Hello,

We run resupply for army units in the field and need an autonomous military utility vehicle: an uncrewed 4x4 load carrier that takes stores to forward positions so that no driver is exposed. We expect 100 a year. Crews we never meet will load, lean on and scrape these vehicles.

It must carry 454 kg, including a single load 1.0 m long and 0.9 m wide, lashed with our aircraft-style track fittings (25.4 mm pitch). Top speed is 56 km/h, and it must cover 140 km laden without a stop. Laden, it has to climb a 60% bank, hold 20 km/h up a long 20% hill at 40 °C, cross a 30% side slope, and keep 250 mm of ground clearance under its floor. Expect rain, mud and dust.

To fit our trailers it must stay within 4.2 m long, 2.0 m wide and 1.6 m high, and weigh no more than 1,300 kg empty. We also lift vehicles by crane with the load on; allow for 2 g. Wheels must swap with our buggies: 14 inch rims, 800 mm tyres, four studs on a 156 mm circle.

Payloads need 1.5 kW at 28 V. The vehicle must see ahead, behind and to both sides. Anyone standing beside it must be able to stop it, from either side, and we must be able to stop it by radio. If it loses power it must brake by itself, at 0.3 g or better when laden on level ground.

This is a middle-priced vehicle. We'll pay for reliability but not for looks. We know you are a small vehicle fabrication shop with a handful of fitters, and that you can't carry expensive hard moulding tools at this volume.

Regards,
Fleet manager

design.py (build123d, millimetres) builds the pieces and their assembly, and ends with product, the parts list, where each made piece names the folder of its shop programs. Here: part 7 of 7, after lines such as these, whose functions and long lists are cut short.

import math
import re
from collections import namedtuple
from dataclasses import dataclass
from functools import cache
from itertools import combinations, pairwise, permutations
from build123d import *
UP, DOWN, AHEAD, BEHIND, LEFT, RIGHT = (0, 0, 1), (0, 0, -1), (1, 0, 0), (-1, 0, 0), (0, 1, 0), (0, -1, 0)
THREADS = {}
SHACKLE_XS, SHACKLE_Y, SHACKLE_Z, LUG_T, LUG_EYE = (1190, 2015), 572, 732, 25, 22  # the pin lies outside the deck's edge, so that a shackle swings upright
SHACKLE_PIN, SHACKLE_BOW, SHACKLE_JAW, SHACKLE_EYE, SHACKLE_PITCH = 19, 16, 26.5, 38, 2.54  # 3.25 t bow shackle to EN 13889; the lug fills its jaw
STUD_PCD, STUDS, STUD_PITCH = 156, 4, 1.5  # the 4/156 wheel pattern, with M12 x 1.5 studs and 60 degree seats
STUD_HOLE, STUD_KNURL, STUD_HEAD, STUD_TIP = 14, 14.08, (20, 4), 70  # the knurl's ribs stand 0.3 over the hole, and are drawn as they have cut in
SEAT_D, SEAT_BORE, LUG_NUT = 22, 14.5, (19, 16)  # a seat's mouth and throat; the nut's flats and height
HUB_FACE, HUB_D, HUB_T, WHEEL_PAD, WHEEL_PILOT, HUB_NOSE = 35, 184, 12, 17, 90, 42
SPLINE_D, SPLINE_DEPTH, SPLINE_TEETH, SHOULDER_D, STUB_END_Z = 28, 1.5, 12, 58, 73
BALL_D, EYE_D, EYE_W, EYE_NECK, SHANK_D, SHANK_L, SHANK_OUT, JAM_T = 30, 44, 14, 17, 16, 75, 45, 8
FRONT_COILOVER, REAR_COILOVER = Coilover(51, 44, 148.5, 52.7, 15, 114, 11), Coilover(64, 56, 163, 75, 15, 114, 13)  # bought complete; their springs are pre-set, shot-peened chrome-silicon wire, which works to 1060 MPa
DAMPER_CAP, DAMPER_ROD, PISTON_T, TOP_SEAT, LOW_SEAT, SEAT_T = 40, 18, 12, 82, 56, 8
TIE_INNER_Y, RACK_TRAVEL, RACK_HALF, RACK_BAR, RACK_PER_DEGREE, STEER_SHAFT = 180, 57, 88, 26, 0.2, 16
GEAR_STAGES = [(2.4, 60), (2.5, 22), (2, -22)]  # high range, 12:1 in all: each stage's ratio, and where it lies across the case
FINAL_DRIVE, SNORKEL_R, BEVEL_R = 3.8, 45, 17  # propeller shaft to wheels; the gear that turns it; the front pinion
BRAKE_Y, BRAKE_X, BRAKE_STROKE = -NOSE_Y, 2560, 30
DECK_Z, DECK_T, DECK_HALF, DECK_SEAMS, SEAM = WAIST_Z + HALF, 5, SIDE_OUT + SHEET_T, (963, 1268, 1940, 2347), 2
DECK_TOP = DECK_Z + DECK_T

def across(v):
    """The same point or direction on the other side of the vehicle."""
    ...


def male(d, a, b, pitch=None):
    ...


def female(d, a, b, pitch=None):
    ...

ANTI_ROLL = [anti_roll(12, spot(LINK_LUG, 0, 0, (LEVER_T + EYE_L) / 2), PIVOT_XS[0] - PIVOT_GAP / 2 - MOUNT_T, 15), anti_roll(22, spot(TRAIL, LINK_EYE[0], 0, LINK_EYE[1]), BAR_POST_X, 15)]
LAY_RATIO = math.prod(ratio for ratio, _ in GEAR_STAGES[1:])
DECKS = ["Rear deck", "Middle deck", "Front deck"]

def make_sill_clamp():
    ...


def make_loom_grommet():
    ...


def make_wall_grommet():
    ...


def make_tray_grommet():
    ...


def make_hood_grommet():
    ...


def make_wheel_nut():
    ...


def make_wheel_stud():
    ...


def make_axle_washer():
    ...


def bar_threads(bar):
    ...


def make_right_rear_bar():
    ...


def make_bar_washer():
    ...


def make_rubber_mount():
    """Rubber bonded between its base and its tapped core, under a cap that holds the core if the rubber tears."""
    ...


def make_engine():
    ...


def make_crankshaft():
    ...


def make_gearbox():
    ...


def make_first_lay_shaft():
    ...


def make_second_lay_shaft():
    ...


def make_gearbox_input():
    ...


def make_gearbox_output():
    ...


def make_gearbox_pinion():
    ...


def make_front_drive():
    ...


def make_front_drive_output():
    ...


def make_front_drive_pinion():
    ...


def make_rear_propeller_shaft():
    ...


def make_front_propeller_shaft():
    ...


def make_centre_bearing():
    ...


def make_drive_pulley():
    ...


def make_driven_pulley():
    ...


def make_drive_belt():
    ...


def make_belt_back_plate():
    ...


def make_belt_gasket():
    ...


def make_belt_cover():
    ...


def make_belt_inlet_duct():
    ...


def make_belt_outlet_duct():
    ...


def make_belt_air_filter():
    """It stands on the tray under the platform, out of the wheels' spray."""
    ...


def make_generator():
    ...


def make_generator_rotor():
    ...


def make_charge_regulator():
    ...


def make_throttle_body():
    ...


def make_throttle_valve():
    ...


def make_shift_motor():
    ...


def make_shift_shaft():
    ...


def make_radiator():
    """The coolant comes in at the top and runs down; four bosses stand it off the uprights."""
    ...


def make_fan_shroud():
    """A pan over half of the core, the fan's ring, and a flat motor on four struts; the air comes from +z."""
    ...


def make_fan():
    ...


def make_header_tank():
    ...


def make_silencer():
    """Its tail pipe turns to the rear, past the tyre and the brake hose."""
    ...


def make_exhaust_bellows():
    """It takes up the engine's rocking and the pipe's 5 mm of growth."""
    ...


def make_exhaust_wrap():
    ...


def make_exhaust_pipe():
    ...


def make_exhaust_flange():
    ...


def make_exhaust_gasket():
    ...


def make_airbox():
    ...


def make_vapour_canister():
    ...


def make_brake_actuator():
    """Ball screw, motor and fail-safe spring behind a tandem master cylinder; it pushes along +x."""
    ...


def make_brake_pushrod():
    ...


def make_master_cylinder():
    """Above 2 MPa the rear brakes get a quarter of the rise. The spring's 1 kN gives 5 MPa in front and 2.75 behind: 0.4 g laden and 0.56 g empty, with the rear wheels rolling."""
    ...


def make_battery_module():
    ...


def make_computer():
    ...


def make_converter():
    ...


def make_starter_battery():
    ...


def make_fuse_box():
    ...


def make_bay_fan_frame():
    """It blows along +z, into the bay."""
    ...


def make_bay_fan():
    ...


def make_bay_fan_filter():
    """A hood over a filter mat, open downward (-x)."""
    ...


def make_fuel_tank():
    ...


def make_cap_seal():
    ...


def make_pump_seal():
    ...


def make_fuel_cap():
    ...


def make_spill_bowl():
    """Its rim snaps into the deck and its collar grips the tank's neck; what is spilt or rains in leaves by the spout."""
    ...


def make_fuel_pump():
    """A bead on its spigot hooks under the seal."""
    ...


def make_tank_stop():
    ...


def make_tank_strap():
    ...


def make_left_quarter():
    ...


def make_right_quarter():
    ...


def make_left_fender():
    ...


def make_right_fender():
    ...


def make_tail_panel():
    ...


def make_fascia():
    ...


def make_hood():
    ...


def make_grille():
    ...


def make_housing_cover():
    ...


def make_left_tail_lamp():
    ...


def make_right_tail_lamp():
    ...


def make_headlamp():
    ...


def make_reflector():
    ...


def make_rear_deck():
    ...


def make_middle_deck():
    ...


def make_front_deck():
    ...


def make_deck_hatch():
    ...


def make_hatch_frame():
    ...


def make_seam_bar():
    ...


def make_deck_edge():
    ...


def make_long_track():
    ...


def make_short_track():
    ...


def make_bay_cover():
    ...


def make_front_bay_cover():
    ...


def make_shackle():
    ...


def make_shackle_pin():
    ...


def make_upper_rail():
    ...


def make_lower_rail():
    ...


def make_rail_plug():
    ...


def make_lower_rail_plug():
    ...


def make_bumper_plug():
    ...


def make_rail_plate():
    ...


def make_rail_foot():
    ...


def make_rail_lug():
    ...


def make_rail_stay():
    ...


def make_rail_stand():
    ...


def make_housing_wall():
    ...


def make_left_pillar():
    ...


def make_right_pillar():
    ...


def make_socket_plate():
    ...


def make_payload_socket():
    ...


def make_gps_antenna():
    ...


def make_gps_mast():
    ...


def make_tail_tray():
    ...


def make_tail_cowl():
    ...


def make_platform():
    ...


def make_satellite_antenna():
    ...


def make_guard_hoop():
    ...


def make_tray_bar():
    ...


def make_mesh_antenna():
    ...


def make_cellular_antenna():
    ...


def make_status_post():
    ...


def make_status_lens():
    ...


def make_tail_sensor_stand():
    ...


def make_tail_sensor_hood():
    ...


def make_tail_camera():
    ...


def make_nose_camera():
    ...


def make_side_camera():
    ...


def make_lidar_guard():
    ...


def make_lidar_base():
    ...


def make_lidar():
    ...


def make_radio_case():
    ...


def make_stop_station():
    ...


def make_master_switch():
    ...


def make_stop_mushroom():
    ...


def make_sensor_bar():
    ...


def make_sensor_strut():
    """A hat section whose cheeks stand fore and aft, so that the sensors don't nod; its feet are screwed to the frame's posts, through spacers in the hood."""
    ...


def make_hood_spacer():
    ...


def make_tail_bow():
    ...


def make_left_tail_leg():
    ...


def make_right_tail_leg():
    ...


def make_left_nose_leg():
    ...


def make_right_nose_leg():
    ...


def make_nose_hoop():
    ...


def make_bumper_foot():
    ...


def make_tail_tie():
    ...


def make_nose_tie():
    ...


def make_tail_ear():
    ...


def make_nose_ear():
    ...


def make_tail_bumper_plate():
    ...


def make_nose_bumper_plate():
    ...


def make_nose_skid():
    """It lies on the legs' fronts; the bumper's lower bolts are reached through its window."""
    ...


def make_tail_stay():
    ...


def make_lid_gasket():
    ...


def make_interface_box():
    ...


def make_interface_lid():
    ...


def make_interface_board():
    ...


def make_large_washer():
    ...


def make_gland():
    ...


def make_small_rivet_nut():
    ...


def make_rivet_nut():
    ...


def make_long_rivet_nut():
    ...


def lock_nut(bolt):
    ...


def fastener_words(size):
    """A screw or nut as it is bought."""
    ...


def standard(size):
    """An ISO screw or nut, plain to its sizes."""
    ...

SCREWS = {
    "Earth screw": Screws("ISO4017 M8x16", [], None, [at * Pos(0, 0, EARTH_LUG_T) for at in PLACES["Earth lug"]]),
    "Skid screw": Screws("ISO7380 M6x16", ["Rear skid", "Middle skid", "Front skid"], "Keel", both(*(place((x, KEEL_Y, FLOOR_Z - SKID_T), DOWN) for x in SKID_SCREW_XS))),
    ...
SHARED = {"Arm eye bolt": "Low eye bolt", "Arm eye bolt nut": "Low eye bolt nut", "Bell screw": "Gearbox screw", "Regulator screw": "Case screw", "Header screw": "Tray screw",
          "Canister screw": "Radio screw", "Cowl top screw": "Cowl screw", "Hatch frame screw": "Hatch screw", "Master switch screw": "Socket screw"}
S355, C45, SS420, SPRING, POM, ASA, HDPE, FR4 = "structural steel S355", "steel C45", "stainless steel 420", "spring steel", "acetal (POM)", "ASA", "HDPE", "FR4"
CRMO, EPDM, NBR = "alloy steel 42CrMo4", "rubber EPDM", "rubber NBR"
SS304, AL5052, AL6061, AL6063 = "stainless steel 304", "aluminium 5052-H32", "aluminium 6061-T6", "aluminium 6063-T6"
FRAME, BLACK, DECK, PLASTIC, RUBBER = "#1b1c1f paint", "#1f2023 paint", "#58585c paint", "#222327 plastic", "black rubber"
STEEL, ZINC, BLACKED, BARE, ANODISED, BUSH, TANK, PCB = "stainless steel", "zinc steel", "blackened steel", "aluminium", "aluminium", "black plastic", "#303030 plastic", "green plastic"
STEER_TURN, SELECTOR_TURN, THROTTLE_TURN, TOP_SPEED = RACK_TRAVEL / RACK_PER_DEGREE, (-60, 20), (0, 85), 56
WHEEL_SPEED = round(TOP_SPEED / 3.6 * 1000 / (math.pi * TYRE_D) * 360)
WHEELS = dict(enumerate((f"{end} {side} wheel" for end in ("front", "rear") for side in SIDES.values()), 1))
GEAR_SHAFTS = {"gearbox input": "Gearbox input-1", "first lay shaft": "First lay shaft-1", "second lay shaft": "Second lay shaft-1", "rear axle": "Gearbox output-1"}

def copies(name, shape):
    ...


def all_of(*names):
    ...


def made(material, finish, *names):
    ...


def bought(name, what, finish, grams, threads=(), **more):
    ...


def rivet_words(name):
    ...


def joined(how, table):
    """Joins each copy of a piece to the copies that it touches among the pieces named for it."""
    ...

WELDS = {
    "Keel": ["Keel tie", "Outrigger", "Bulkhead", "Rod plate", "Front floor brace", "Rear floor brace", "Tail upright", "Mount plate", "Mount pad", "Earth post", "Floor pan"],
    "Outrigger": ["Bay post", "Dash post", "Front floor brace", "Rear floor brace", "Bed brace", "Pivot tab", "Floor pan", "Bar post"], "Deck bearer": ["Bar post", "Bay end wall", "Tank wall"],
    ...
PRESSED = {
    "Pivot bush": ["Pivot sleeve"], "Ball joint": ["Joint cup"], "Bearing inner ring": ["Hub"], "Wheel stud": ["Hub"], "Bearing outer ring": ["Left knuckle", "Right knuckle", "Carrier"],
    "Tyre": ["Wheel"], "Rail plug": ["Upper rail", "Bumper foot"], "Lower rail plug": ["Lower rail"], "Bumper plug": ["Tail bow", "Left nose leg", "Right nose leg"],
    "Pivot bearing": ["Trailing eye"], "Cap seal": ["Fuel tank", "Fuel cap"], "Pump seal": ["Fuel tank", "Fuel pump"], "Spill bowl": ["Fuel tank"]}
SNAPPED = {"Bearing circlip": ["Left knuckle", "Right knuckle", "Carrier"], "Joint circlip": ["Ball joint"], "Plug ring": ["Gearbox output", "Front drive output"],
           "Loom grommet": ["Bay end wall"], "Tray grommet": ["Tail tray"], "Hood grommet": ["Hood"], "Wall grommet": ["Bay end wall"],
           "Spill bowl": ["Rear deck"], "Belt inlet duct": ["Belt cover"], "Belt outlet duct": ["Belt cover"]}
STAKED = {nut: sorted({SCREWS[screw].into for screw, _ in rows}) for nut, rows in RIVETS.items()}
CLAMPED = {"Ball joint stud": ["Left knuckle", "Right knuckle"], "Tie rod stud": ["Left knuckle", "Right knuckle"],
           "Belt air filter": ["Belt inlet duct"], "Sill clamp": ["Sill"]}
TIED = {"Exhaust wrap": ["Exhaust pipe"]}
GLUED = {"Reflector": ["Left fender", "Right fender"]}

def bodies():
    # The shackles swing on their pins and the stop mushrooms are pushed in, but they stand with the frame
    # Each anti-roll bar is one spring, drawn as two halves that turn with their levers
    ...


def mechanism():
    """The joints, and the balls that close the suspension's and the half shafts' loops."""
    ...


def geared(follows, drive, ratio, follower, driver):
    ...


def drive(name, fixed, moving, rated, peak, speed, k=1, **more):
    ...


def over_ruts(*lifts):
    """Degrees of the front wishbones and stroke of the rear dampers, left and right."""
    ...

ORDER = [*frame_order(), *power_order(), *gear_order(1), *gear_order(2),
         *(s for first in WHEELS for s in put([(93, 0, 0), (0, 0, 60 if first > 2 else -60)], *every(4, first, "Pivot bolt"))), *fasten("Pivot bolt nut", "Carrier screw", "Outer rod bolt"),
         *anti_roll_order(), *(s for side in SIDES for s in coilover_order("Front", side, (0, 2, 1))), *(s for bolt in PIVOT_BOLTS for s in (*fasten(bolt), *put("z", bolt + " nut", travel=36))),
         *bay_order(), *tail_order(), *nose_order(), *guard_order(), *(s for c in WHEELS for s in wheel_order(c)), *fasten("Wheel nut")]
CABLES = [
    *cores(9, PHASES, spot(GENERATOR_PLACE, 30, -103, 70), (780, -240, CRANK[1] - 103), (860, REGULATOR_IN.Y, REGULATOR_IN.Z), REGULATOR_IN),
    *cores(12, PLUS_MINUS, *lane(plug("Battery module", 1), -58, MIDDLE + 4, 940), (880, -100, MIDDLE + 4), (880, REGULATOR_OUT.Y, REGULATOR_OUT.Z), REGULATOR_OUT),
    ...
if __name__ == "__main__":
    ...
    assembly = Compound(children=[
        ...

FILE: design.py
        *copies("Right rear bar", make_right_rear_bar()),  # Right rear bar
        *copies("Bar washer", make_bar_washer()),  # Bar washer
        *copies("Axle washer", make_axle_washer()),  # Axle washer
        *copies("Axle nut", standard("ISO7040 M20")),  # Axle nut
        *copies("Wheel nut", make_wheel_nut()),  # Wheel nut
        *copies("Jam nut", standard("ISO4035 M16")),  # Jam nut
        *copies("Belt back plate", make_belt_back_plate()),  # Belt back plate
        *copies("Tank strap", make_tank_strap()),  # Tank strap
        *copies("Tank stop", make_tank_stop()),  # Tank stop
        *copies("Exhaust pipe", make_exhaust_pipe()),  # Exhaust pipe
        *copies("Exhaust flange", make_exhaust_flange()),  # Exhaust flange
        *copies("Belt cover", make_belt_cover()),  # Belt cover
        *copies("Belt gasket", make_belt_gasket()),  # Belt gasket
        *copies("Belt inlet duct", make_belt_inlet_duct()),  # Belt inlet duct
        *copies("Belt outlet duct", make_belt_outlet_duct()),  # Belt outlet duct
        *copies("Belt air filter", make_belt_air_filter()),  # Belt air filter
        *copies("Fuel tank", make_fuel_tank()),  # Fuel tank
        *copies("Engine", make_engine()),  # Engine
        *copies("Crankshaft", make_crankshaft()),  # Crankshaft
        *copies("Gearbox", make_gearbox()),  # Gearbox
        *copies("Rubber mount", make_rubber_mount()),  # Rubber mount
        *copies("Gearbox input", make_gearbox_input()),  # Gearbox input
        *copies("First lay shaft", make_first_lay_shaft()),  # First lay shaft
        *copies("Second lay shaft", make_second_lay_shaft()),  # Second lay shaft
        *copies("Gearbox output", make_gearbox_output()),  # Gearbox output
        *copies("Gearbox pinion", make_gearbox_pinion()),  # Gearbox pinion
        *copies("Front drive", make_front_drive()),  # Front drive
        *copies("Front drive output", make_front_drive_output()),  # Front drive output
        *copies("Front drive pinion", make_front_drive_pinion()),  # Front drive pinion
        *copies("Rear propeller shaft", make_rear_propeller_shaft()),  # Rear propeller shaft
        *copies("Front propeller shaft", make_front_propeller_shaft()),  # Front propeller shaft
        *copies("Centre bearing", make_centre_bearing()),  # Centre bearing
        *copies("Drive pulley", make_drive_pulley()),  # Drive pulley
        *copies("Driven pulley", make_driven_pulley()),  # Driven pulley
        *copies("Drive belt", make_drive_belt()),  # Drive belt
        *copies("Generator", make_generator()),  # Generator
        *copies("Generator rotor", make_generator_rotor()),  # Generator rotor
        *copies("Charge regulator", make_charge_regulator()),  # Charge regulator
        *copies("Throttle body", make_throttle_body()),  # Throttle body
        *copies("Throttle valve", make_throttle_valve()),  # Throttle valve
        *copies("Shift motor", make_shift_motor()),  # Shift motor
        *copies("Shift shaft", make_shift_shaft()),  # Shift shaft
        *copies("Radiator", make_radiator()),  # Radiator
        *copies("Header tank", make_header_tank()),  # Header tank
        *copies("Fan shroud", make_fan_shroud()),  # Fan shroud

        *copies("Fan", make_fan()),  # Fan
        *copies("Silencer", make_silencer()),  # Silencer
        *copies("Exhaust bellows", make_exhaust_bellows()),  # Exhaust bellows
        *copies("Exhaust gasket", make_exhaust_gasket()),  # Exhaust gasket
        *copies("Exhaust wrap", make_exhaust_wrap()),  # Exhaust wrap
        *copies("Airbox", make_airbox()),  # Airbox
        *copies("Vapour canister", make_vapour_canister()),  # Vapour canister
        *copies("Brake actuator", make_brake_actuator()),  # Brake actuator
        *copies("Brake pushrod", make_brake_pushrod()),  # Brake pushrod
        *copies("Master cylinder", make_master_cylinder()),  # Master cylinder
        *copies("Battery module", make_battery_module()),  # Battery module
        *copies("Computer", make_computer()),  # Computer
        *copies("Converter", make_converter()),  # Converter
        *copies("Starter battery", make_starter_battery()),  # Starter battery
        *copies("Fuse box", make_fuse_box()),  # Fuse box
        *copies("Fuel pump", make_fuel_pump()),  # Fuel pump
        *copies("Pump seal", make_pump_seal()),  # Pump seal
        *copies("Fuel cap", make_fuel_cap()),  # Fuel cap
        *copies("Cap seal", make_cap_seal()),  # Cap seal
        *copies("Spill bowl", make_spill_bowl()),  # Spill bowl
        *copies("Bay fan frame", make_bay_fan_frame()),  # Bay fan frame
        *copies("Bay fan", make_bay_fan()),  # Bay fan
        *copies("Bay fan filter", make_bay_fan_filter()),  # Bay fan filter
        *copies("Left quarter", make_left_quarter()),  # Left quarter
        *copies("Right quarter", make_right_quarter()),  # Right quarter
        *copies("Left fender", make_left_fender()),  # Left fender
        *copies("Right fender", make_right_fender()),  # Right fender
        *copies("Tail panel", make_tail_panel()),  # Tail panel
        *copies("Fascia", make_fascia()),  # Fascia
        *copies("Hood", make_hood()),  # Hood
        *copies("Grille", make_grille()),  # Grille
        *copies("Housing cover", make_housing_cover()),  # Housing cover
        *copies("Rear deck", make_rear_deck()),  # Rear deck
        *copies("Middle deck", make_middle_deck()),  # Middle deck
        *copies("Front deck", make_front_deck()),  # Front deck
        *copies("Deck hatch", make_deck_hatch()),  # Deck hatch
        *copies("Hatch frame", make_hatch_frame()),  # Hatch frame
        *copies("Bay cover", make_bay_cover()),  # Bay cover
        *copies("Front bay cover", make_front_bay_cover()),  # Front bay cover
        *copies("Housing wall", make_housing_wall()),  # Housing wall
        *copies("Left pillar", make_left_pillar()),  # Left pillar
        *copies("Right pillar", make_right_pillar()),  # Right pillar
        *copies("Tail tray", make_tail_tray()),  # Tail tray
        *copies("Tail cowl", make_tail_cowl()),  # Tail cowl
        *copies("Platform", make_platform()),  # Platform
        *copies("Tail sensor stand", make_tail_sensor_stand()),  # Tail sensor stand
        *copies("Tail sensor hood", make_tail_sensor_hood()),  # Tail sensor hood
        *copies("Lidar guard", make_lidar_guard()),  # Lidar guard
        *copies("Sensor bar", make_sensor_bar()),  # Sensor bar
        *copies("Sensor strut", make_sensor_strut()),  # Sensor strut
        *copies("Socket plate", make_socket_plate()),  # Socket plate
        *copies("Hood spacer", make_hood_spacer()),  # Hood spacer
        *copies("Interface lid", make_interface_lid()),  # Interface lid
        *copies("Deck edge", make_deck_edge()),  # Deck edge
        *copies("Tray bar", make_tray_bar()),  # Tray bar
        *copies("Seam bar", make_seam_bar()),  # Seam bar
        *copies("Lid gasket", make_lid_gasket()),  # Lid gasket
        *copies("Long track", make_long_track()),  # Long track
        *copies("Short track", make_short_track()),  # Short track
        *copies("Upper rail", make_upper_rail()),  # Upper rail
        *copies("Lower rail", make_lower_rail()),  # Lower rail
        *copies("Bumper foot", make_bumper_foot()),  # Bumper foot
        *copies("Tail tie", make_tail_tie()),  # Tail tie
        *copies("Nose tie", make_nose_tie()),  # Nose tie
        *copies("Rail plate", make_rail_plate()),  # Rail plate
        *copies("Rail foot", make_rail_foot()),  # Rail foot
        *copies("Rail lug", make_rail_lug()),  # Rail lug
        *copies("Tail ear", make_tail_ear()),  # Tail ear
        *copies("Nose ear", make_nose_ear()),  # Nose ear
        *copies("Tail bumper plate", make_tail_bumper_plate()),  # Tail bumper plate
        *copies("Nose bumper plate", make_nose_bumper_plate()),  # Nose bumper plate
        *copies("Tail stay", make_tail_stay()),  # Tail stay
        *copies("Nose skid", make_nose_skid()),  # Nose skid
        *copies("Rail stay", make_rail_stay()),  # Rail stay
        *copies("Tail bow", make_tail_bow()),  # Tail bow
        *copies("Left tail leg", make_left_tail_leg()),  # Left tail leg
        *copies("Right tail leg", make_right_tail_leg()),  # Right tail leg
        *copies("Left nose leg", make_left_nose_leg()),  # Left nose leg
        *copies("Right nose leg", make_right_nose_leg()),  # Right nose leg
        *copies("Nose hoop", make_nose_hoop()),  # Nose hoop
        *copies("Guard hoop", make_guard_hoop()),  # Guard hoop
        *copies("Rail stand", make_rail_stand()),  # Rail stand
        *copies("Interface box", make_interface_box()),  # Interface box
        *copies("Interface board", make_interface_board()),  # Interface board
        *copies("Left tail lamp", make_left_tail_lamp()),  # Left tail lamp
        *copies("Right tail lamp", make_right_tail_lamp()),  # Right tail lamp
        *copies("Headlamp", make_headlamp()),  # Headlamp
        *copies("Reflector", make_reflector()),  # Reflector
        *copies("Shackle", make_shackle()),  # Shackle
        *copies("Shackle pin", make_shackle_pin()),  # Shackle pin
        *copies("Sill clamp", make_sill_clamp()),  # Sill clamp
        *copies("Rail plug", make_rail_plug()),  # Rail plug
        *copies("Lower rail plug", make_lower_rail_plug()),  # Lower rail plug
        *copies("Bumper plug", make_bumper_plug()),  # Bumper plug
        *copies("Payload socket", make_payload_socket()),  # Payload socket
        *copies("Gps antenna", make_gps_antenna()),  # Gps antenna
        *copies("Gps mast", make_gps_mast()),  # Gps mast
        *copies("Satellite antenna", make_satellite_antenna()),  # Satellite antenna
        *copies("Mesh antenna", make_mesh_antenna()),  # Mesh antenna
        *copies("Cellular antenna", make_cellular_antenna()),  # Cellular antenna
        *copies("Status post", make_status_post()),  # Status post
        *copies("Status lens", make_status_lens()),  # Status lens
        *copies("Tail camera", make_tail_camera()),  # Tail camera
        *copies("Nose camera", make_nose_camera()),  # Nose camera
        *copies("Side camera", make_side_camera()),  # Side camera
        *copies("Lidar base", make_lidar_base()),  # Lidar base
        *copies("Lidar", make_lidar()),  # Lidar
        *copies("Radio case", make_radio_case()),  # Radio case
        *copies("Stop station", make_stop_station()),  # Stop station
        *copies("Stop mushroom", make_stop_mushroom()),  # Stop mushroom
        *copies("Master switch", make_master_switch()),  # Master switch
        *copies("Small rivet nut", make_small_rivet_nut()),  # Small rivet nut
        *copies("Rivet nut", make_rivet_nut()),  # Rivet nut
        *copies("Long rivet nut", make_long_rivet_nut()),  # Long rivet nut
        *copies("Large washer", make_large_washer()),  # Large washer
        *copies("Loom grommet", make_loom_grommet()),  # Loom grommet
        *copies("Wall grommet", make_wall_grommet()),  # Wall grommet
        *copies("Tray grommet", make_tray_grommet()),  # Tray grommet
        *copies("Hood grommet", make_hood_grommet()),  # Hood grommet
        *copies("Gland", make_gland()),  # Gland
        *copies("Earth screw", standard(SCREWS["Earth screw"].size)),  # Earth screw
        *copies("Skid screw", standard(SCREWS["Skid screw"].size)),  # Skid screw
        *copies("Wheel stud", make_wheel_stud()),  # Wheel stud
        *copies("Disc screw", standard(SCREWS["Disc screw"].size)),  # Disc screw
        *copies("Pinch bolt", standard(SCREWS["Pinch bolt"].size)),  # Pinch bolt
        *copies("Pinch bolt nut", standard(lock_nut("Pinch bolt"))),  # Pinch bolt nut
        *copies("Caliper screw", standard(SCREWS["Caliper screw"].size)),  # Caliper screw
        *copies("Pivot bolt", standard(SCREWS["Pivot bolt"].size)),  # Pivot bolt
        *copies("Pivot bolt nut", standard(lock_nut("Pivot bolt"))),  # Pivot bolt nut
        *copies("Top eye bolt", standard(SCREWS["Top eye bolt"].size)),  # Top eye bolt
        *copies("Top eye bolt nut", standard(lock_nut("Top eye bolt"))),  # Top eye bolt nut
        *copies("Low eye bolt", standard(SCREWS["Low eye bolt"].size)),  # Low eye bolt
        *copies("Low eye bolt nut", standard(lock_nut("Low eye bolt"))),  # Low eye bolt nut
        *copies("Inner rod bolt", standard(SCREWS["Inner rod bolt"].size)),  # Inner rod bolt
        *copies("Inner rod bolt nut", standard(lock_nut("Inner rod bolt"))),  # Inner rod bolt nut
        *copies("Trailing bolt", standard(SCREWS["Trailing bolt"].size)),  # Trailing bolt
        *copies("Trailing bolt nut", standard(lock_nut("Trailing bolt"))),  # Trailing bolt nut
        *copies("Link bolt", standard(SCREWS["Link bolt"].size)),  # Link bolt
        *copies("Link bolt nut", standard(lock_nut("Link bolt"))),  # Link bolt nut
        *copies("Link screw", standard(SCREWS["Link screw"].size)),  # Link screw
        *copies("Front lever screw", standard(SCREWS["Front lever screw"].size)),  # Front lever screw
        *copies("Rear lever screw", standard(SCREWS["Rear lever screw"].size)),  # Rear lever screw
        *copies("Bar end screw", standard(SCREWS["Bar end screw"].size)),  # Bar end screw
        *copies("Front block screw", standard(SCREWS["Front block screw"].size)),  # Front block screw
        *copies("Rear block screw", standard(SCREWS["Rear block screw"].size)),  # Rear block screw
        *copies("Tie rod bolt", standard(SCREWS["Tie rod bolt"].size)),  # Tie rod bolt
        *copies("Tie rod bolt nut", standard(lock_nut("Tie rod bolt"))),  # Tie rod bolt nut
        *copies("Outer rod bolt", standard(SCREWS["Outer rod bolt"].size)),  # Outer rod bolt
        *copies("Carrier screw", standard(SCREWS["Carrier screw"].size)),  # Carrier screw
        *copies("Rack screw", standard(SCREWS["Rack screw"].size)),  # Rack screw
        *copies("Steering unit screw", standard(SCREWS["Steering unit screw"].size)),  # Steering unit screw
        *copies("Gearbox screw", standard(SCREWS["Gearbox screw"].size)),  # Gearbox screw
        *copies("Engine screw", standard(SCREWS["Engine screw"].size)),  # Engine screw
        *copies("Rubber mount screw", standard(SCREWS["Rubber mount screw"].size)),  # Rubber mount screw
        *copies("Centre bearing screw", standard(SCREWS["Centre bearing screw"].size)),  # Centre bearing screw
        *copies("Front drive screw", standard(SCREWS["Front drive screw"].size)),  # Front drive screw
        *copies("Engine plate screw", standard(SCREWS["Engine plate screw"].size)),  # Engine plate screw
        *copies("Gearbox plate screw", standard(SCREWS["Gearbox plate screw"].size)),  # Gearbox plate screw
        *copies("Drive pulley bolt", standard(SCREWS["Drive pulley bolt"].size)),  # Drive pulley bolt
        *copies("Driven pulley bolt", standard(SCREWS["Driven pulley bolt"].size)),  # Driven pulley bolt
        *copies("Rotor bolt", standard(SCREWS["Rotor bolt"].size)),  # Rotor bolt
        *copies("Yoke screw", standard(SCREWS["Yoke screw"].size)),  # Yoke screw
        *copies("Rear yoke screw", standard(SCREWS["Rear yoke screw"].size)),  # Rear yoke screw
        *copies("Exhaust screw", standard(SCREWS["Exhaust screw"].size)),  # Exhaust screw
        *copies("Belt cover screw", standard(SCREWS["Belt cover screw"].size)),  # Belt cover screw
        *copies("Generator screw", standard(SCREWS["Generator screw"].size)),  # Generator screw
        *copies("Throttle screw", standard(SCREWS["Throttle screw"].size)),  # Throttle screw
        *copies("Shift motor screw", standard(SCREWS["Shift motor screw"].size)),  # Shift motor screw
        *copies("Radiator screw", standard(SCREWS["Radiator screw"].size)),  # Radiator screw
        *copies("Fan screw", standard(SCREWS["Fan screw"].size)),  # Fan screw
        *copies("Silencer screw", standard(SCREWS["Silencer screw"].size)),  # Silencer screw
        *copies("Airbox screw", standard(SCREWS["Airbox screw"].size)),  # Airbox screw
        *copies("Brake actuator screw", standard(SCREWS["Brake actuator screw"].size)),  # Brake actuator screw
        *copies("Master cylinder screw", standard(SCREWS["Master cylinder screw"].size)),  # Master cylinder screw
        *copies("Case screw", standard(SCREWS["Case screw"].size)),  # Case screw
        *copies("Bay fan screw", standard(SCREWS["Bay fan screw"].size)),  # Bay fan screw
        *copies("Strap screw", standard(SCREWS["Strap screw"].size)),  # Strap screw
        *copies("Rim screw", standard(SCREWS["Rim screw"].size)),  # Rim screw
        *copies("Rocker screw", standard(SCREWS["Rocker screw"].size)),  # Rocker screw
        *copies("Fender screw", standard(SCREWS["Fender screw"].size)),  # Fender screw
        *copies("Fender top screw", standard(SCREWS["Fender top screw"].size)),  # Fender top screw
        *copies("Hood screw", standard(SCREWS["Hood screw"].size)),  # Hood screw
        *copies("Strut screw", standard(SCREWS["Strut screw"].size)),  # Strut screw
        *copies("Grille screw", standard(SCREWS["Grille screw"].size)),  # Grille screw
        *copies("Fascia screw", standard(SCREWS["Fascia screw"].size)),  # Fascia screw
        *copies("Tail lamp screw", standard(SCREWS["Tail lamp screw"].size)),  # Tail lamp screw
        *copies("Headlamp screw", standard(SCREWS["Headlamp screw"].size)),  # Headlamp screw
        *copies("Deck edge screw", standard(SCREWS["Deck edge screw"].size)),  # Deck edge screw
        *copies("Deck screw", standard(SCREWS["Deck screw"].size)),  # Deck screw
        *copies("Seam screw", standard(SCREWS["Seam screw"].size)),  # Seam screw
        *copies("Cowl screw", standard(SCREWS["Cowl screw"].size)),  # Cowl screw
        *copies("Hatch screw", standard(SCREWS["Hatch screw"].size)),  # Hatch screw
        *copies("Long track screw", standard(SCREWS["Long track screw"].size)),  # Long track screw
        *copies("Rear track screw", standard(SCREWS["Rear track screw"].size)),  # Rear track screw
        *copies("Front track screw", standard(SCREWS["Front track screw"].size)),  # Front track screw
        *copies("Cover top screw", standard(SCREWS["Cover top screw"].size)),  # Cover top screw
        *copies("Cover low screw", standard(SCREWS["Cover low screw"].size)),  # Cover low screw
        *copies("Rail foot screw", standard(SCREWS["Rail foot screw"].size)),  # Rail foot screw
        *copies("Rail lug screw", standard(SCREWS["Rail lug screw"].size)),  # Rail lug screw
        *copies("Housing screw", standard(SCREWS["Housing screw"].size)),  # Housing screw
        *copies("Housing cover screw", standard(SCREWS["Housing cover screw"].size)),  # Housing cover screw
        *copies("Pillar screw", standard(SCREWS["Pillar screw"].size)),  # Pillar screw
        *copies("Socket screw", standard(SCREWS["Socket screw"].size)),  # Socket screw
        *copies("Gps screw", standard(SCREWS["Gps screw"].size)),  # Gps screw
        *copies("Bar screw", standard(SCREWS["Bar screw"].size)),  # Bar screw
        *copies("Nose camera screw", standard(SCREWS["Nose camera screw"].size)),  # Nose camera screw
        *copies("Side camera screw", standard(SCREWS["Side camera screw"].size)),  # Side camera screw
        *copies("Lidar screw", standard(SCREWS["Lidar screw"].size)),  # Lidar screw
        *copies("Tray screw", standard(SCREWS["Tray screw"].size)),  # Tray screw
        *copies("Radio screw", standard(SCREWS["Radio screw"].size)),  # Radio screw
        *copies("Platform screw", standard(SCREWS["Platform screw"].size)),  # Platform screw
        *copies("Dish screw", standard(SCREWS["Dish screw"].size)),  # Dish screw
        *copies("Mesh antenna screw", standard(SCREWS["Mesh antenna screw"].size)),  # Mesh antenna screw
        *copies("Status post screw", standard(SCREWS["Status post screw"].size)),  # Status post screw
        *copies("Cellular screw", standard(SCREWS["Cellular screw"].size)),  # Cellular screw
        *copies("Hoop screw", standard(SCREWS["Hoop screw"].size)),  # Hoop screw
        *copies("Tray bar screw", standard(SCREWS["Tray bar screw"].size)),  # Tray bar screw
        *copies("Stand screw", standard(SCREWS["Stand screw"].size)),  # Stand screw
        *copies("Tail camera screw", standard(SCREWS["Tail camera screw"].size)),  # Tail camera screw
        *copies("Sensor hood screw", standard(SCREWS["Sensor hood screw"].size)),  # Sensor hood screw
        *copies("Stop screw", standard(SCREWS["Stop screw"].size)),  # Stop screw
        *copies("Tail bumper bolt", standard(SCREWS["Tail bumper bolt"].size)),  # Tail bumper bolt
        *copies("Tail bumper bolt nut", standard(lock_nut("Tail bumper bolt"))),  # Tail bumper bolt nut
        *copies("Tail stay screw", standard(SCREWS["Tail stay screw"].size)),  # Tail stay screw
        *copies("Nose bumper bolt", standard(SCREWS["Nose bumper bolt"].size)),  # Nose bumper bolt
        *copies("Nose bumper bolt nut", standard(lock_nut("Nose bumper bolt"))),  # Nose bumper bolt nut
        *copies("Interface screw", standard(SCREWS["Interface screw"].size)),  # Interface screw
        *copies("Board screw", standard(SCREWS["Board screw"].size)),  # Board screw
        *copies("Lid screw", standard(SCREWS["Lid screw"].size)),  # Lid screw
    ])

    product = {
        "name": "Uncrewed 4x4 load carrier",
        "yearly": 100,
        "pieces": {
            **made(S355, FRAME, "Keel", "Keel tie", "Outrigger", "Bay post", "Dash post", "Dash bar", "Sill", "Waist rail", "Deck bearer", "Dash tie", "Cowl rail", "Nose rail", "Nose upright", "Tower bar", "Front floor brace", "Rear floor brace", "Nose brace", "Bed brace", "Rear post", "Post knee", "Bed bar", "Bed rail", "Bed tie", "Tail bar", "Tower stub", "Tail upright", "Deck ledge", "Crush sleeve", "Long crush sleeve", "Earth post", "Hood post", "Grille post", "Fascia post", "Rail boss", "Cowl post"),
            **made(S355, FRAME, "Sill gusset", "Bulkhead", "Rod plate", "Damper tab", "Pivot tab", "Mount plate", "Rack shelf", "Steering shelf", "Floor pan", "Bay wall", "Bay end wall", "Shackle lug", "Mount pad", "Tank wall"),
            **made(AL5052, BLACK, "Rear skid", "Middle skid", "Front skid"),
            "Earth lug": bought("Earth lug", "tinned copper cable lug 35 mm2, M8", "zinc steel", 14, material="copper"),
            **made(S355, FRAME, "Lower front leg", "Lower rear leg", "Upper front leg", "Upper rear leg", "Damper bridge", "Trailing nose"),
            **made(S355, BLACK, "Upper radius rod", "Tie rod", "Link"),
            **made(CRMO, BLACK, "Front lever", "Rear lever"),
            **made(POM, BUSH, "Bar block"),
            **made(S355, BLACK, "Lower radius rod"),
            **made(S355, FRAME, "Arm tab", "Leg rib", "Trailing side", "Trailing top", "Trailing bottom", "Trailing neck", "Hub plate", "Link lug", "Bar post", "Bar bracket"),
            **made(SS420, STEEL, "Brake disc"),
            **made(S355, FRAME, "Pivot sleeve", "Joint cup", "Trailing eye"),
            **made(POM, BUSH, "Pivot bush"),
            **made(C45, ZINC, "Pivot tube"),
            **made(CRMO, ZINC, "Hub"),
            **made(AL6061, ANODISED, "Left knuckle", "Right knuckle", "Carrier"),
            "Front spring": bought("Front spring", "coil-over 51 mm, 16 settings, spherical eyes, with collar and pre-set spring 15 x 114 x 452, 47 N/mm", "#4a4f59 paint", 5400, material=SPRING),
            "Rear spring": bought("Rear spring", "coil-over 64 mm, 16 settings, spherical eyes, with collar and pre-set spring 15 x 114 x 528, 40 N/mm", "#4a4f59 paint", 6250, material=SPRING),
            "Tyre": bought("Tyre", "off-road tyre 32x10R14, 8 ply, 600 kg", "#3b3b3d rubber", 18500),
            "Wheel": bought("Wheel", "beadlock wheel 14x7, 4/156, cast aluminium, steel 60 degree seats", "#17181a paint", 7600),
            "Bead ring": bought("Bead ring", "beadlock wheel 14x7, 4/156, cast aluminium, steel 60 degree seats", "#4a443a paint", 1300),
            "Caliper": bought("Caliper", "hydraulic brake caliper, two 32 mm pistons, with pads, for a 285 disc", "#3a3b3e paint", 2300),
            "Bearing inner ring": bought("Bearing inner ring", "double-row angular contact wheel bearing 45x85x39, sealed", "steel", 380),
            "Bearing outer ring": bought("Bearing outer ring", "double-row angular contact wheel bearing 45x85x39, sealed", "steel", 480),
            "Bearing circlip": bought("Bearing circlip", "bore circlip DIN 472 85 x 3, groove 88.5 x 3.15", "blackened steel", 30, material=SPRING),
            "Outer joint": bought("Outer joint", "heavy-duty half shaft, 33 mm splines, two CV joints, plunging spline and snap ring, 3500 N m", "blackened steel", 2500, threads=[male(20, (0, 0, STUB_END_Z), (0, 0, HUB_NOSE - 3))]),
            "Inner joint": bought("Inner joint", "heavy-duty half shaft, 33 mm splines, two CV joints, plunging spline and snap ring, 3500 N m", "blackened steel", 2150),
            "Inner bar": bought("Inner bar", "heavy-duty half shaft, 33 mm splines, two CV joints, plunging spline and snap ring, 3500 N m", "#1a1a1b paint", 1700),
            "Outer bar": bought("Outer bar", "heavy-duty half shaft, 33 mm splines, two CV joints, plunging spline and snap ring, 3500 N m", "#1a1a1b paint", 2350),
            "Plug ring": bought("Plug ring", "heavy-duty half shaft, 33 mm splines, two CV joints, plunging spline and snap ring, 3500 N m", "blackened steel", 2, material=SPRING, flexible=True),
            "Rod end": bought("Rod end", "rod end M16 with misalignment spacers, bore 12, 45 kN", "zinc steel", 180, threads=[male(SHANK_D, (0, 0, SHANK_L), (0, 0, 26))]),
            "Rod end ball": bought("Rod end ball", "rod end M16 with misalignment spacers, bore 12, 45 kN", "chrome", 85),
            "Pivot bearing": bought("Pivot bearing", "spherical plain bearing 40 x 18 with staking grooves and misalignment spacers, bore 12, 90 kN", "steel", 110),
            "Pivot bearing ball": bought("Pivot bearing ball", "spherical plain bearing 40 x 18 with staking grooves and misalignment spacers, bore 12, 90 kN", "chrome", 85),
            "Ball joint": bought("Ball joint", "suspension ball joint, press-in 45 mm, hardened 22 mm pinch stud, 33 degrees", "zinc steel", 380),
            "Ball joint stud": bought("Ball joint stud", "suspension ball joint, press-in 45 mm, hardened 22 mm pinch stud, 33 degrees", "blackened steel", 290),
            "Joint circlip": bought("Joint circlip", "shaft circlip DIN 471 45 x 1.75, groove 42.5 x 1.85", "blackened steel", 7.5, material=SPRING),
            "Tie rod end": bought("Tie rod end", "tie rod end M16 with hardened 22 mm pinch stud", "zinc steel", 300, threads=[male(SHANK_D, (0, 0, SHANK_L), (0, 0, 26))]),
            "Tie rod stud": bought("Tie rod stud", "tie rod end M16 with hardened 22 mm pinch stud", "blackened steel", 290),
            "Front damper": bought("Front damper", "coil-over 51 mm, 16 settings, spherical eyes, with collar and pre-set spring 15 x 114 x 452, 47 N/mm", "#3c3e42 paint", 1300, threads=[male(FRONT_COILOVER.tube, (0, 0, DAMPER_CAP), (0, 0, TOP_SEAT + 60), 1.5)]),
            "Front collar": bought("Front collar", "coil-over 51 mm, 16 settings, spherical eyes, with collar and pre-set spring 15 x 114 x 452, 47 N/mm", "#3c3e42 paint", 190, threads=[female(FRONT_COILOVER.tube, (0, 0, -SEAT_T), (0, 0, 6), 1.5)]),
            "Front damper rod": bought("Front damper rod", "coil-over 51 mm, 16 settings, spherical eyes, with collar and pre-set spring 15 x 114 x 452, 47 N/mm", "chrome", 1200),
            "Front damper ball": bought("Front damper ball", "coil-over 51 mm, 16 settings, spherical eyes, with collar and pre-set spring 15 x 114 x 452, 47 N/mm", "chrome", 85),
            "Rear damper": bought("Rear damper", "coil-over 64 mm, 16 settings, spherical eyes, with collar and pre-set spring 15 x 114 x 528, 40 N/mm", "#3c3e42 paint", 2100, threads=[male(REAR_COILOVER.tube, (0, 0, DAMPER_CAP), (0, 0, TOP_SEAT + 60), 1.5)]),
            "Rear collar": bought("Rear collar", "coil-over 64 mm, 16 settings, spherical eyes, with collar and pre-set spring 15 x 114 x 528, 40 N/mm", "#3c3e42 paint", 160, threads=[female(REAR_COILOVER.tube, (0, 0, -SEAT_T), (0, 0, 6), 1.5)]),
            "Rear damper rod": bought("Rear damper rod", "coil-over 64 mm, 16 settings, spherical eyes, with collar and pre-set spring 15 x 114 x 528, 40 N/mm", "chrome", 1500),
            "Rear damper ball": bought("Rear damper ball", "coil-over 64 mm, 16 settings, spherical eyes, with collar and pre-set spring 15 x 114 x 528, 40 N/mm", "chrome", 85),
            "Rack housing": bought("Rack housing", "steering rack and pinion set, 72 mm a turn, 114 mm travel", "aluminium", 1300),
            "Rack": bought("Rack", "steering rack and pinion set, 72 mm a turn, 114 mm travel", "steel", 1700),
            "Pinion": bought("Pinion", "steering rack and pinion set, 72 mm a turn, 114 mm travel", "steel", 130),
            "Steering shaft": bought("Steering shaft", "intermediate steering shaft with two universal joints", "blackened steel", 700),
            "Steering unit": bought("Steering unit", "electric power steering servo motor 12 V 600 W, worm gearbox 20:1, CAN, angle sensor", "aluminium", 6800),
            "Steering output": bought("Steering output", "electric power steering servo motor 12 V 600 W, worm gearbox 20:1, CAN, angle sensor", "steel", 290),
            "Left front bar": bought("Left front bar", "splined anti-roll bar 12 mm, short", "#1a1a1b paint", 470, material=SPRING, threads=bar_threads(ANTI_ROLL[0])),
            "Right front bar": bought("Right front bar", "splined anti-roll bar 12 mm, short", "#1a1a1b paint", 470, material=SPRING, threads=bar_threads(ANTI_ROLL[0])),
            "Left rear bar": bought("Left rear bar", "splined anti-roll bar 22 mm, long", "#1a1a1b paint", 1550, material=SPRING, threads=bar_threads(ANTI_ROLL[1])),
            "Right rear bar": bought("Right rear bar", "splined anti-roll bar 22 mm, long", "#1a1a1b paint", 1550, material=SPRING, threads=bar_threads(ANTI_ROLL[1])),
            "Bar washer": bought("Bar washer", "large or penny washer ISO7093 M10, 30 x 2.5, zinc steel", "zinc steel", 12),
            "Axle washer": bought("Axle washer", "hardened axle washer 21 x 50 x 4", "zinc steel", 51),
            "Axle nut": {"bought": "ISO7040 M20"},
            "Wheel nut": bought("Wheel nut", "wheel nut M12 x 1.5 with 60 degree cone, 19 across flats, class 10", "zinc steel", 33, threads=[female(12, (0, 0, HUB_FACE + 11), (0, 0, HUB_FACE + WHEEL_PAD + LUG_NUT[1]), STUD_PITCH)]),
            "Wheel stud": bought("Wheel stud", "press-in wheel stud M12 x 1.5, knurled for a 14 mm hole, class 10.9", "blackened steel", 55, threads=[male(12, (0, 0, STUD_TIP), (0, 0, HUB_FACE + 2), STUD_PITCH)]),
            "Jam nut": {"bought": "ISO4035 M16"},
            **made(AL5052, BARE, "Belt back plate"),
            **made(S355, ZINC, "Tank strap"),
            **made(S355, FRAME, "Tank stop"),
            **made(SS304, STEEL, "Exhaust pipe"),
            **made(SS304, STEEL, "Exhaust flange"),
            **made(ASA, PLASTIC, "Belt cover"),
            **made(HDPE, TANK, "Fuel tank"),
            "Engine": bought("Engine", "petrol engine (motor) 999 cc twin, liquid-cooled, 85 kW, 98 N m, with starter, alternator and ECU", "#55575a paint", 70000),
            "Crankshaft": bought("Crankshaft", "petrol engine (motor) 999 cc twin, liquid-cooled, 85 kW, 98 N m, with starter, alternator and ECU", "steel", 2950),
            "Gearbox": bought("Gearbox", "transaxle gearbox P-R-N-L-H, 12:1 high, 25:1 low, with front output and speed sensor", "#4b4d50 paint", 31000),
            "Gearbox input": bought("Gearbox input", "transaxle gearbox P-R-N-L-H, 12:1 high, 25:1 low, with front output and speed sensor", "steel", 1900),
            "First lay shaft": bought("First lay shaft", "transaxle gearbox P-R-N-L-H, 12:1 high, 25:1 low, with front output and speed sensor", "steel", 4600),
            "Second lay shaft": bought("Second lay shaft", "transaxle gearbox P-R-N-L-H, 12:1 high, 25:1 low, with front output and speed sensor", "steel", 3800),
            "Gearbox output": bought("Gearbox output", "transaxle gearbox P-R-N-L-H, 12:1 high, 25:1 low, with front output and speed sensor", "steel", 5500),
            "Gearbox pinion": bought("Gearbox pinion", "transaxle gearbox P-R-N-L-H, 12:1 high, 25:1 low, with front output and speed sensor", "steel", 1800),
            "Front drive": bought("Front drive", "on-demand front drive gearbox 3.8:1, with 12 V coil and speed sensor", "#4b4d50 paint", 8500),
            "Front drive output": bought("Front drive output", "on-demand front drive gearbox 3.8:1, with 12 V coil and speed sensor", "steel", 4000),
            "Front drive pinion": bought("Front drive pinion", "on-demand front drive gearbox 3.8:1, with 12 V coil and speed sensor", "steel", 560),
            "Rear propeller shaft": bought("Rear propeller shaft", "rear propeller shaft 38 mm with universal joint", "#1a1a1b paint", 5000),
            "Front propeller shaft": bought("Front propeller shaft", "front propeller shaft 38 mm with slip yoke and two universal joints", "#1a1a1b paint", 4500),
            "Centre bearing": bought("Centre bearing", "propeller shaft support bearing 38 mm in its rubber-lined housing", "zinc steel", 900),
            "Drive pulley": bought("Drive pulley", "centrifugal CVT drive clutch 200 mm", "aluminium", 6200),
            "Driven pulley": bought("Driven pulley", "CVT driven clutch 270 mm with helix", "aluminium", 5600),
            "Drive belt": bought("Drive belt", "cogged CVT belt 32 mm", "black rubber", 700, material="rubber"),
            "Generator": bought("Generator", "permanent-magnet generator, three-phase, 5 kW, 56 V at 3000 rpm", "#55575a paint", 10500),
            "Generator rotor": bought("Generator rotor", "permanent-magnet generator, three-phase, 5 kW, 56 V at 3000 rpm", "steel", 4500),
            "Charge regulator": bought("Charge regulator", "sealed rectifier and buck-boost charge regulator, 20 to 200 V in, 56 V 90 A out, current-limited, fused", "aluminium", 3400),
            "Rubber mount": bought("Rubber mount", "fail-safe engine mount 56 x 32, steel with bonded rubber, M12, 6 kN", "zinc steel", 330),
            "Belt inlet duct": bought("Belt inlet duct", "flexible air duct 70 mm with snap-in elbow, long", "black rubber", 430, material=EPDM),
            "Belt outlet duct": bought("Belt outlet duct", "flexible air duct 70 mm with snap-in elbow, short", "black rubber", 230, material=EPDM),
            "Belt air filter": bought("Belt air filter", "foam pod air filter with 70 mm neck and clip", "black plastic", 180),
            "Throttle body": bought("Throttle body", "electronic throttle body 48 mm, 12 V motor, two position sensors", "aluminium", 900),
            "Throttle valve": bought("Throttle valve", "electronic throttle body 48 mm, 12 V motor, two position sensors", "brass", 60),
            "Shift motor": bought("Shift motor", "shift actuator, worm gear motor 12 V 60 W, 25 N m, position sensor", "#1a1a1b paint", 2200),
            "Shift shaft": bought("Shift shaft", "shift actuator, worm gear motor 12 V 60 W, 25 N m, position sensor", "steel", 260),
            "Radiator": bought("Radiator", "aluminium radiator 660 x 240 x 42 with bleed screw and coolant", "#232426 paint", 8500),
            "Header tank": bought("Header tank", "coolant header tank 1.2 L with 1.1 bar pressure cap", "black plastic", 1100),
            "Fan shroud": bought("Fan shroud", "slim radiator fan with motor 12 V 180 W, 210 mm", "black plastic", 1400),
            "Fan": bought("Fan", "slim radiator fan with motor 12 V 180 W, 210 mm", "black plastic", 300),
            "Silencer": bought("Silencer", "double-skinned stainless silencer with spark arrester", "#4d4038 paint", 8500),
            "Exhaust bellows": bought("Exhaust bellows", "stainless exhaust bellows 45 mm, one end to weld, one with a band clamp", "#4d4038 paint", 480, material=SS304),
            "Exhaust gasket": bought("Exhaust gasket", "graphite and steel exhaust gasket 42 mm, two holes", "steel", 20),
            "Exhaust wrap": bought("Exhaust wrap", "woven basalt exhaust wrap, 800 C, with stainless ties", "#262523 paint", 450, material="fabric"),
            "Airbox": bought("Airbox", "air cleaner with paper element, aluminium heat shield, and 60 mm rubber hump hose with worm-drive clips", "black plastic", 3150),
            "Vapour canister": bought("Vapour canister", "carbon canister 1.2 L for fuel vapour", "black plastic", 700),
            "Brake actuator": bought("Brake actuator", "brake actuator, ball screw, 12 V 300 W, 2.5 kN, spring applied with 1 kN on power loss", "#1a1a1b paint", 4800),
            "Brake pushrod": bought("Brake pushrod", "brake actuator, ball screw, 12 V 300 W, 2.5 kN, spring applied with 1 kN on power loss", "steel", 185),
            "Master cylinder": bought("Master cylinder", "tandem master cylinder 16 mm with reservoir, rear proportioning valve and pressure sensor", "aluminium", 1100),
            "Battery module": bought("Battery module", "lithium iron phosphate battery 48 V 100 Ah with protection board, contactor, thermistor and 150 A fuse", "#2b2d31 paint", 44000),
            "Computer": bought("Computer", "sealed autonomy computer 48 V 300 W, Ethernet and CAN, fused 12, 24 and 48 V sensor outputs", "#3d4044 paint", 11000),
            "Converter": bought("Converter", "DC-DC converter 48 V to 12 V and 28 V, 3 kW, fused outputs", "aluminium", 8200),
            "Starter battery": bought("Starter battery", "AGM battery 12 V 60 Ah in its box, with 250 A terminal fuse", "black plastic", 19000),
            "Fuse box": bought("Fuse box", "power distribution box 12 V with fuses, main contactor and two stop contactors, 150 A", "black plastic", 3200),
            "Fuel pump": bought("Fuel pump", "in-tank fuel pump 12 V 60 W, 4 bar, with level sender, roll-over vent valve and push-in seal", "white plastic", 900),
            "Pump seal": bought("Pump seal", "in-tank fuel pump 12 V 60 W, 4 bar, with level sender, roll-over vent valve and push-in seal", "black rubber", 16, material=NBR),
            "Fuel cap": bought("Fuel cap", "fuel cap 45 mm, expanding seal, unvented", "black plastic", 80),
            "Cap seal": bought("Cap seal", "fuel cap 45 mm, expanding seal, unvented", "black rubber", 10, material=NBR),
            "Spill bowl": bought("Spill bowl", "filler spill bowl for a 126 mm hole and a 64 mm neck, with drain spout", "black rubber", 130, material=NBR),
            "Bay fan filter": bought("Bay fan filter", "splash hood with filter mat for a 120 mm fan, IP55", "black plastic", 190),
            "Bay fan frame": bought("Bay fan frame", "sealed axial fan motor 12 V 7 W in a tapped metal frame 120 mm, 185 m3/h", "#1a1a1b paint", 330),
            "Bay fan": bought("Bay fan", "sealed axial fan motor 12 V 7 W in a tapped metal frame 120 mm, 185 m3/h", "black plastic", 120),
            **made(ASA, PLASTIC, "Left quarter", "Right quarter", "Left fender", "Right fender", "Tail panel", "Fascia", "Hood", "Grille", "Housing cover"),
            **made(AL5052, DECK, "Rear deck", "Middle deck", "Front deck", "Deck hatch", "Hatch frame"),
            **made(AL5052, BLACK, "Bay cover", "Front bay cover", "Housing wall", "Left pillar", "Right pillar", "Tail tray", "Tail cowl", "Platform", "Tail sensor stand", "Tail sensor hood", "Lidar guard", "Sensor bar", "Sensor strut", "Socket plate"),
            **made(AL5052, BARE, "Interface lid"),
            **made(AL6063, DECK, "Deck edge"),
            **made(AL6061, BLACK, "Tray bar", "Seam bar"),
            **made(EPDM, RUBBER, "Lid gasket", "Belt gasket"),
            **made(AL6061, BARE, "Long track", "Short track"),
            **made(S355, FRAME, "Upper rail", "Lower rail", "Bumper foot", "Tail tie", "Nose tie"),
            **made(S355, FRAME, "Rail plate", "Rail foot", "Rail lug", "Tail ear", "Nose ear", "Tail bumper plate", "Nose bumper plate", "Tail stay", "Nose skid"),
            **made(S355, FRAME, "Rail stay", "Tail bow", "Left tail leg", "Right tail leg", "Left nose leg", "Right nose leg", "Nose hoop"),
            **made(S355, BLACK, "Guard hoop"),
            **made(C45, BLACKED, "Rail stand"),
            **made(AL6061, BARE, "Interface box"),
            **made(FR4, PCB, "Interface board"),
            "Left tail lamp": bought("Left tail lamp", "LED tail lamp 12 V 4 W, left", "#a5202a plastic", 350),
            "Right tail lamp": bought("Right tail lamp", "LED tail lamp 12 V 4 W, right", "#a5202a plastic", 350, threads=[female(t["d"], across(t["from"]), across(t["to"])) for t in THREADS["Left tail lamp"]]),
            "Headlamp": bought("Headlamp", "LED headlamp 12 V 30 W", "#b9bec4 plastic", 500),
            "Reflector": bought("Reflector", "amber reflector, self-adhesive", "#e09a20 plastic", 20),
            "Shackle": bought("Shackle", "bow shackle 16 mm with 19 mm screw pin, 3.25 t", "zinc steel", 440, threads=[female(SHACKLE_PIN, (SHACKLE_JAW / 2, 0, 0), (SHACKLE_JAW / 2 + SHACKLE_BOW, 0, 0), SHACKLE_PITCH)]),
            "Shackle pin": bought("Shackle pin", "19 mm screw pin for a 3.25 t bow shackle", "zinc steel", 180, threads=[male(SHACKLE_PIN, (0, 0, -SHACKLE_JAW / 2 - SHACKLE_BOW - 1), (0, 0, -LUG_T / 2), SHACKLE_PITCH)]),
            "Sill clamp": bought("Sill clamp", "stainless worm-drive hose clip 38 mm, band 14 x 0.7", STEEL, 14, flexible=True),
            "Rail plug": bought("Rail plug", "ribbed tube plug 38 mm", "black plastic", 15),
            "Lower rail plug": bought("Lower rail plug", "ribbed tube plug 32 mm", "black plastic", 10),
            "Bumper plug": bought("Bumper plug", "ribbed tube plug 35 mm", "black plastic", 12),
            "Payload socket": bought("Payload socket", "payload power socket 28 V 80 A with cap", "#202124 paint", 650),
            "Gps antenna": bought("Gps antenna", "survey GNSS antenna 135 mm on its mast", "white plastic", 350),
            "Gps mast": bought("Gps mast", "survey GNSS antenna 135 mm on its mast", "black plastic", 120),
            "Satellite antenna": bought("Satellite antenna", "flat satellite terminal 48 V 110 W", "white plastic", 5900),
            "Mesh antenna": bought("Mesh antenna", "mesh radio stub antenna", "black plastic", 120),
            "Cellular antenna": bought("Cellular antenna", "cellular stub antenna", "chrome", 110),
            "Status post": bought("Status post", "LED status beacon 12 V 3 W on its post", "black plastic", 220),
            "Status lens": bought("Status lens", "LED status beacon 12 V 3 W on its post", "#6fe0a8 plastic", 30),
            "Tail camera": bought("Tail camera", "stereo and thermal camera 12 V 15 W", "#33353a paint", 1500),
            "Nose camera": bought("Nose camera", "stereo and thermal camera 12 V 15 W, top mount", "#33353a paint", 1500),
            "Side camera": bought("Side camera", "wide-angle camera 12 V 4 W", "#33353a paint", 350),
            "Lidar base": bought("Lidar base", "lidar, 128 lines, 24 V 20 W, on its finned base", "aluminium", 550),
            "Lidar": bought("Lidar", "lidar, 128 lines, 24 V 20 W, on its finned base", "#2a2b2e plastic", 450),
            "Radio case": bought("Radio case", "mesh and cellular radios with stop receiver, sealed case, 28 V 80 W", "#2c2e2c paint", 5200),
            "Stop station": bought("Stop station", "emergency stop button for panels, sealed, two channels, 6 A", "black plastic", 160),
            "Stop mushroom": bought("Stop mushroom", "emergency stop button for panels, sealed, two channels, 6 A", "red plastic", 20),
            "Master switch": bought("Master switch", "lockable master switch for panels, sealed, two poles, 6 A", "black plastic", 170),
            "Hood spacer": bought("Hood spacer", "steel spacer 6.4 x 12 x 3", "zinc steel", 1.9),
            "Wall grommet": bought("Wall grommet", "rubber grommet for a 30 mm hole, 2 mm panel", "black rubber", 4, material=EPDM),

            "Small rivet nut": bought("Small rivet nut", "blind rivet nut M5, countersunk head, sheet 1.5-4, steel", "zinc steel", 2, **rivet_words("Small rivet nut")),
            "Rivet nut": bought("Rivet nut", "blind rivet nut M6, countersunk head, sheet 1.5-4, steel", "zinc steel", 3.8, **rivet_words("Rivet nut")),
            "Long rivet nut": bought("Long rivet nut", "blind rivet nut M6, countersunk head, sheet 4-6.5, steel", "zinc steel", 4.2, **rivet_words("Long rivet nut")),
            "Large washer": bought("Large washer", "large or penny washer ISO7093 M6, 18 x 1.6, zinc steel", "blackened steel", 2.8),
            "Loom grommet": bought("Loom grommet", "rubber grommet strip for a 2 mm panel, closed to a loop", "black rubber", 45, material=EPDM),
            "Tray grommet": bought("Tray grommet", "rubber grommet for a 50 mm hole, 3 mm panel", "black rubber", 7, material=EPDM),
            "Hood grommet": bought("Hood grommet", "rubber grommet for a 40 mm hole, 3 mm panel", "black rubber", 6, material=EPDM),
            "Gland": bought("Gland", "cable gland M20", "black plastic", 14, threads=[male(20, (0, 0, -8), (0, 0, 0), 1.5)]),
            **{name: {**fastener_words(row.size), "finish": BLACKED} for name, row in SCREWS.items() if name not in SHARED},
            **{name + " nut": fastener_words(lock_nut(name)) for name, row in SCREWS.items() if row.nuts and name not in SHARED}},
        "bodies": bodies(),
        "joins": joined("weld", WELDS) + joined("press", PRESSED) + joined("snap", SNAPPED) + joined("stake", STAKED) + joined("clamp", CLAMPED) + joined("glue", GLUED) + joined("tie", TIED),
        **mechanism(),
        "couples": [
            geared("rack", "steering", RACK_PER_DEGREE, "Rack-1", "Pinion-1"),
            {"follows": "crank", "drive": "gearbox input", "between": ["Drive pulley-1", "Driven pulley-1"], "belt": "Drive belt-1"},  # the pulleys shift between 3:1 and 0.8:1, and let go at idle
            # The gears stand in high range; low, reverse and park lie inside the gearbox, and the selector's joint doesn't change the ratio
            *(geared(a, b, -ratio, GEAR_SHAFTS[a], GEAR_SHAFTS[b]) for (a, b), (ratio, _) in zip(pairwise(GEAR_SHAFTS), GEAR_STAGES)),
            geared("propeller shaft", "first lay shaft", FINAL_DRIVE / LAY_RATIO, "Gearbox pinion-1", "First lay shaft-1"),
            geared("front axle", "propeller shaft", 1 / FINAL_DRIVE, "Front drive output-1", "Front drive pinion-1"),  # through overrunning clutches that let the front wheels differ in a turn
            # A half shaft has no gears: its two constant-velocity joints carry the turn 1:1
            *(geared(wheel, wheel.split()[0] + " axle", 1, f"Outer joint-{c}", f"Inner joint-{c}") for c, wheel in WHEELS.items())],
        "rolls": {"along": AHEAD, "wheels": [[wheel, f"Tyre-{c}"] for c, wheel in WHEELS.items()], "driven_by": WHEELS[3]},  # all four are driven
        "drives": [
            drive("rear axle", "Engine", "Crankshaft", 3100, 5800, WHEEL_SPEED),  # all four wheels: 98 N m through the belt at 3:1, in high and in low range
            drive("steering", "Steering unit", "Steering output", 80, 110, 320),
            drive("brake", "Brake actuator", "Brake pushrod", 2500, 3000, 105),
            drive("gear selector", "Shift motor", "Shift shaft", 25, 35, 25),
            drive("throttle", "Throttle body", "Throttle valve", 1, 2, 500),
            drive("fan", "Fan shroud", "Fan", 0.4, 0.6, 18000), drive("right fan", "Fan shroud", "Fan", 0.4, 0.6, 18000, k=2), drive("bay fan", "Bay fan frame", "Bay fan", 0.015, 0.03, 16800)],
        "tools": [{"on": "Middle deck-1", "at": [sum(DECK_SEAMS[1:3]) / 2, 0, DECK_TOP], "payload_kg": 454}],
        "carries": [{"on": all_of(*DECKS), "newtons": 4450}],
        "order": ORDER,
        "cables": CABLES,
        "show": [
            {"light": True, "move": {"gear selector": SELECTOR_TURN[1], "throttle": 40, "fan": 360, "right fan": 360}, "seconds": 0.5},
            {"move": {"rear axle": 240, "fan": 1440, "right fan": 1440}, "seconds": 1.5},
            {"move": {"rear axle": 300, **over_ruts(22, 0, 0, 120)}, "seconds": 1},
            {"move": {"rear axle": 360, **over_ruts(1, 22, 120, 1)}, "seconds": 1},
            {"move": {"rear axle": 420, **over_ruts(1, 1, 1, 1), "steering": 250}, "seconds": 1},
            {"move": {"rear axle": 450, **over_ruts(1, 1, 1, 1), "steering": -250, "throttle": 0, "brake": BRAKE_STROKE}, "seconds": 1.5}],
        "spec": {
            "size": [3750, 1770, 1450], "grams": 1134000, "volts": 48, "mates": [[hub, "PCD 156"] for hub in all_of("Hub")], "hot": {"Exhaust pipe-1": 450},
            "work": [{"drive": "steering", "by": "motor", "out": "rack", "travel": 2 * RACK_TRAVEL, "newtons": 5000, "rated": 80000}],
            "loads": [{"on": lug, "newtons": 12000, "way": UP} for lug in all_of("Shackle lug")]}}  # slung laden, at 2 g, with three quarters on one pair
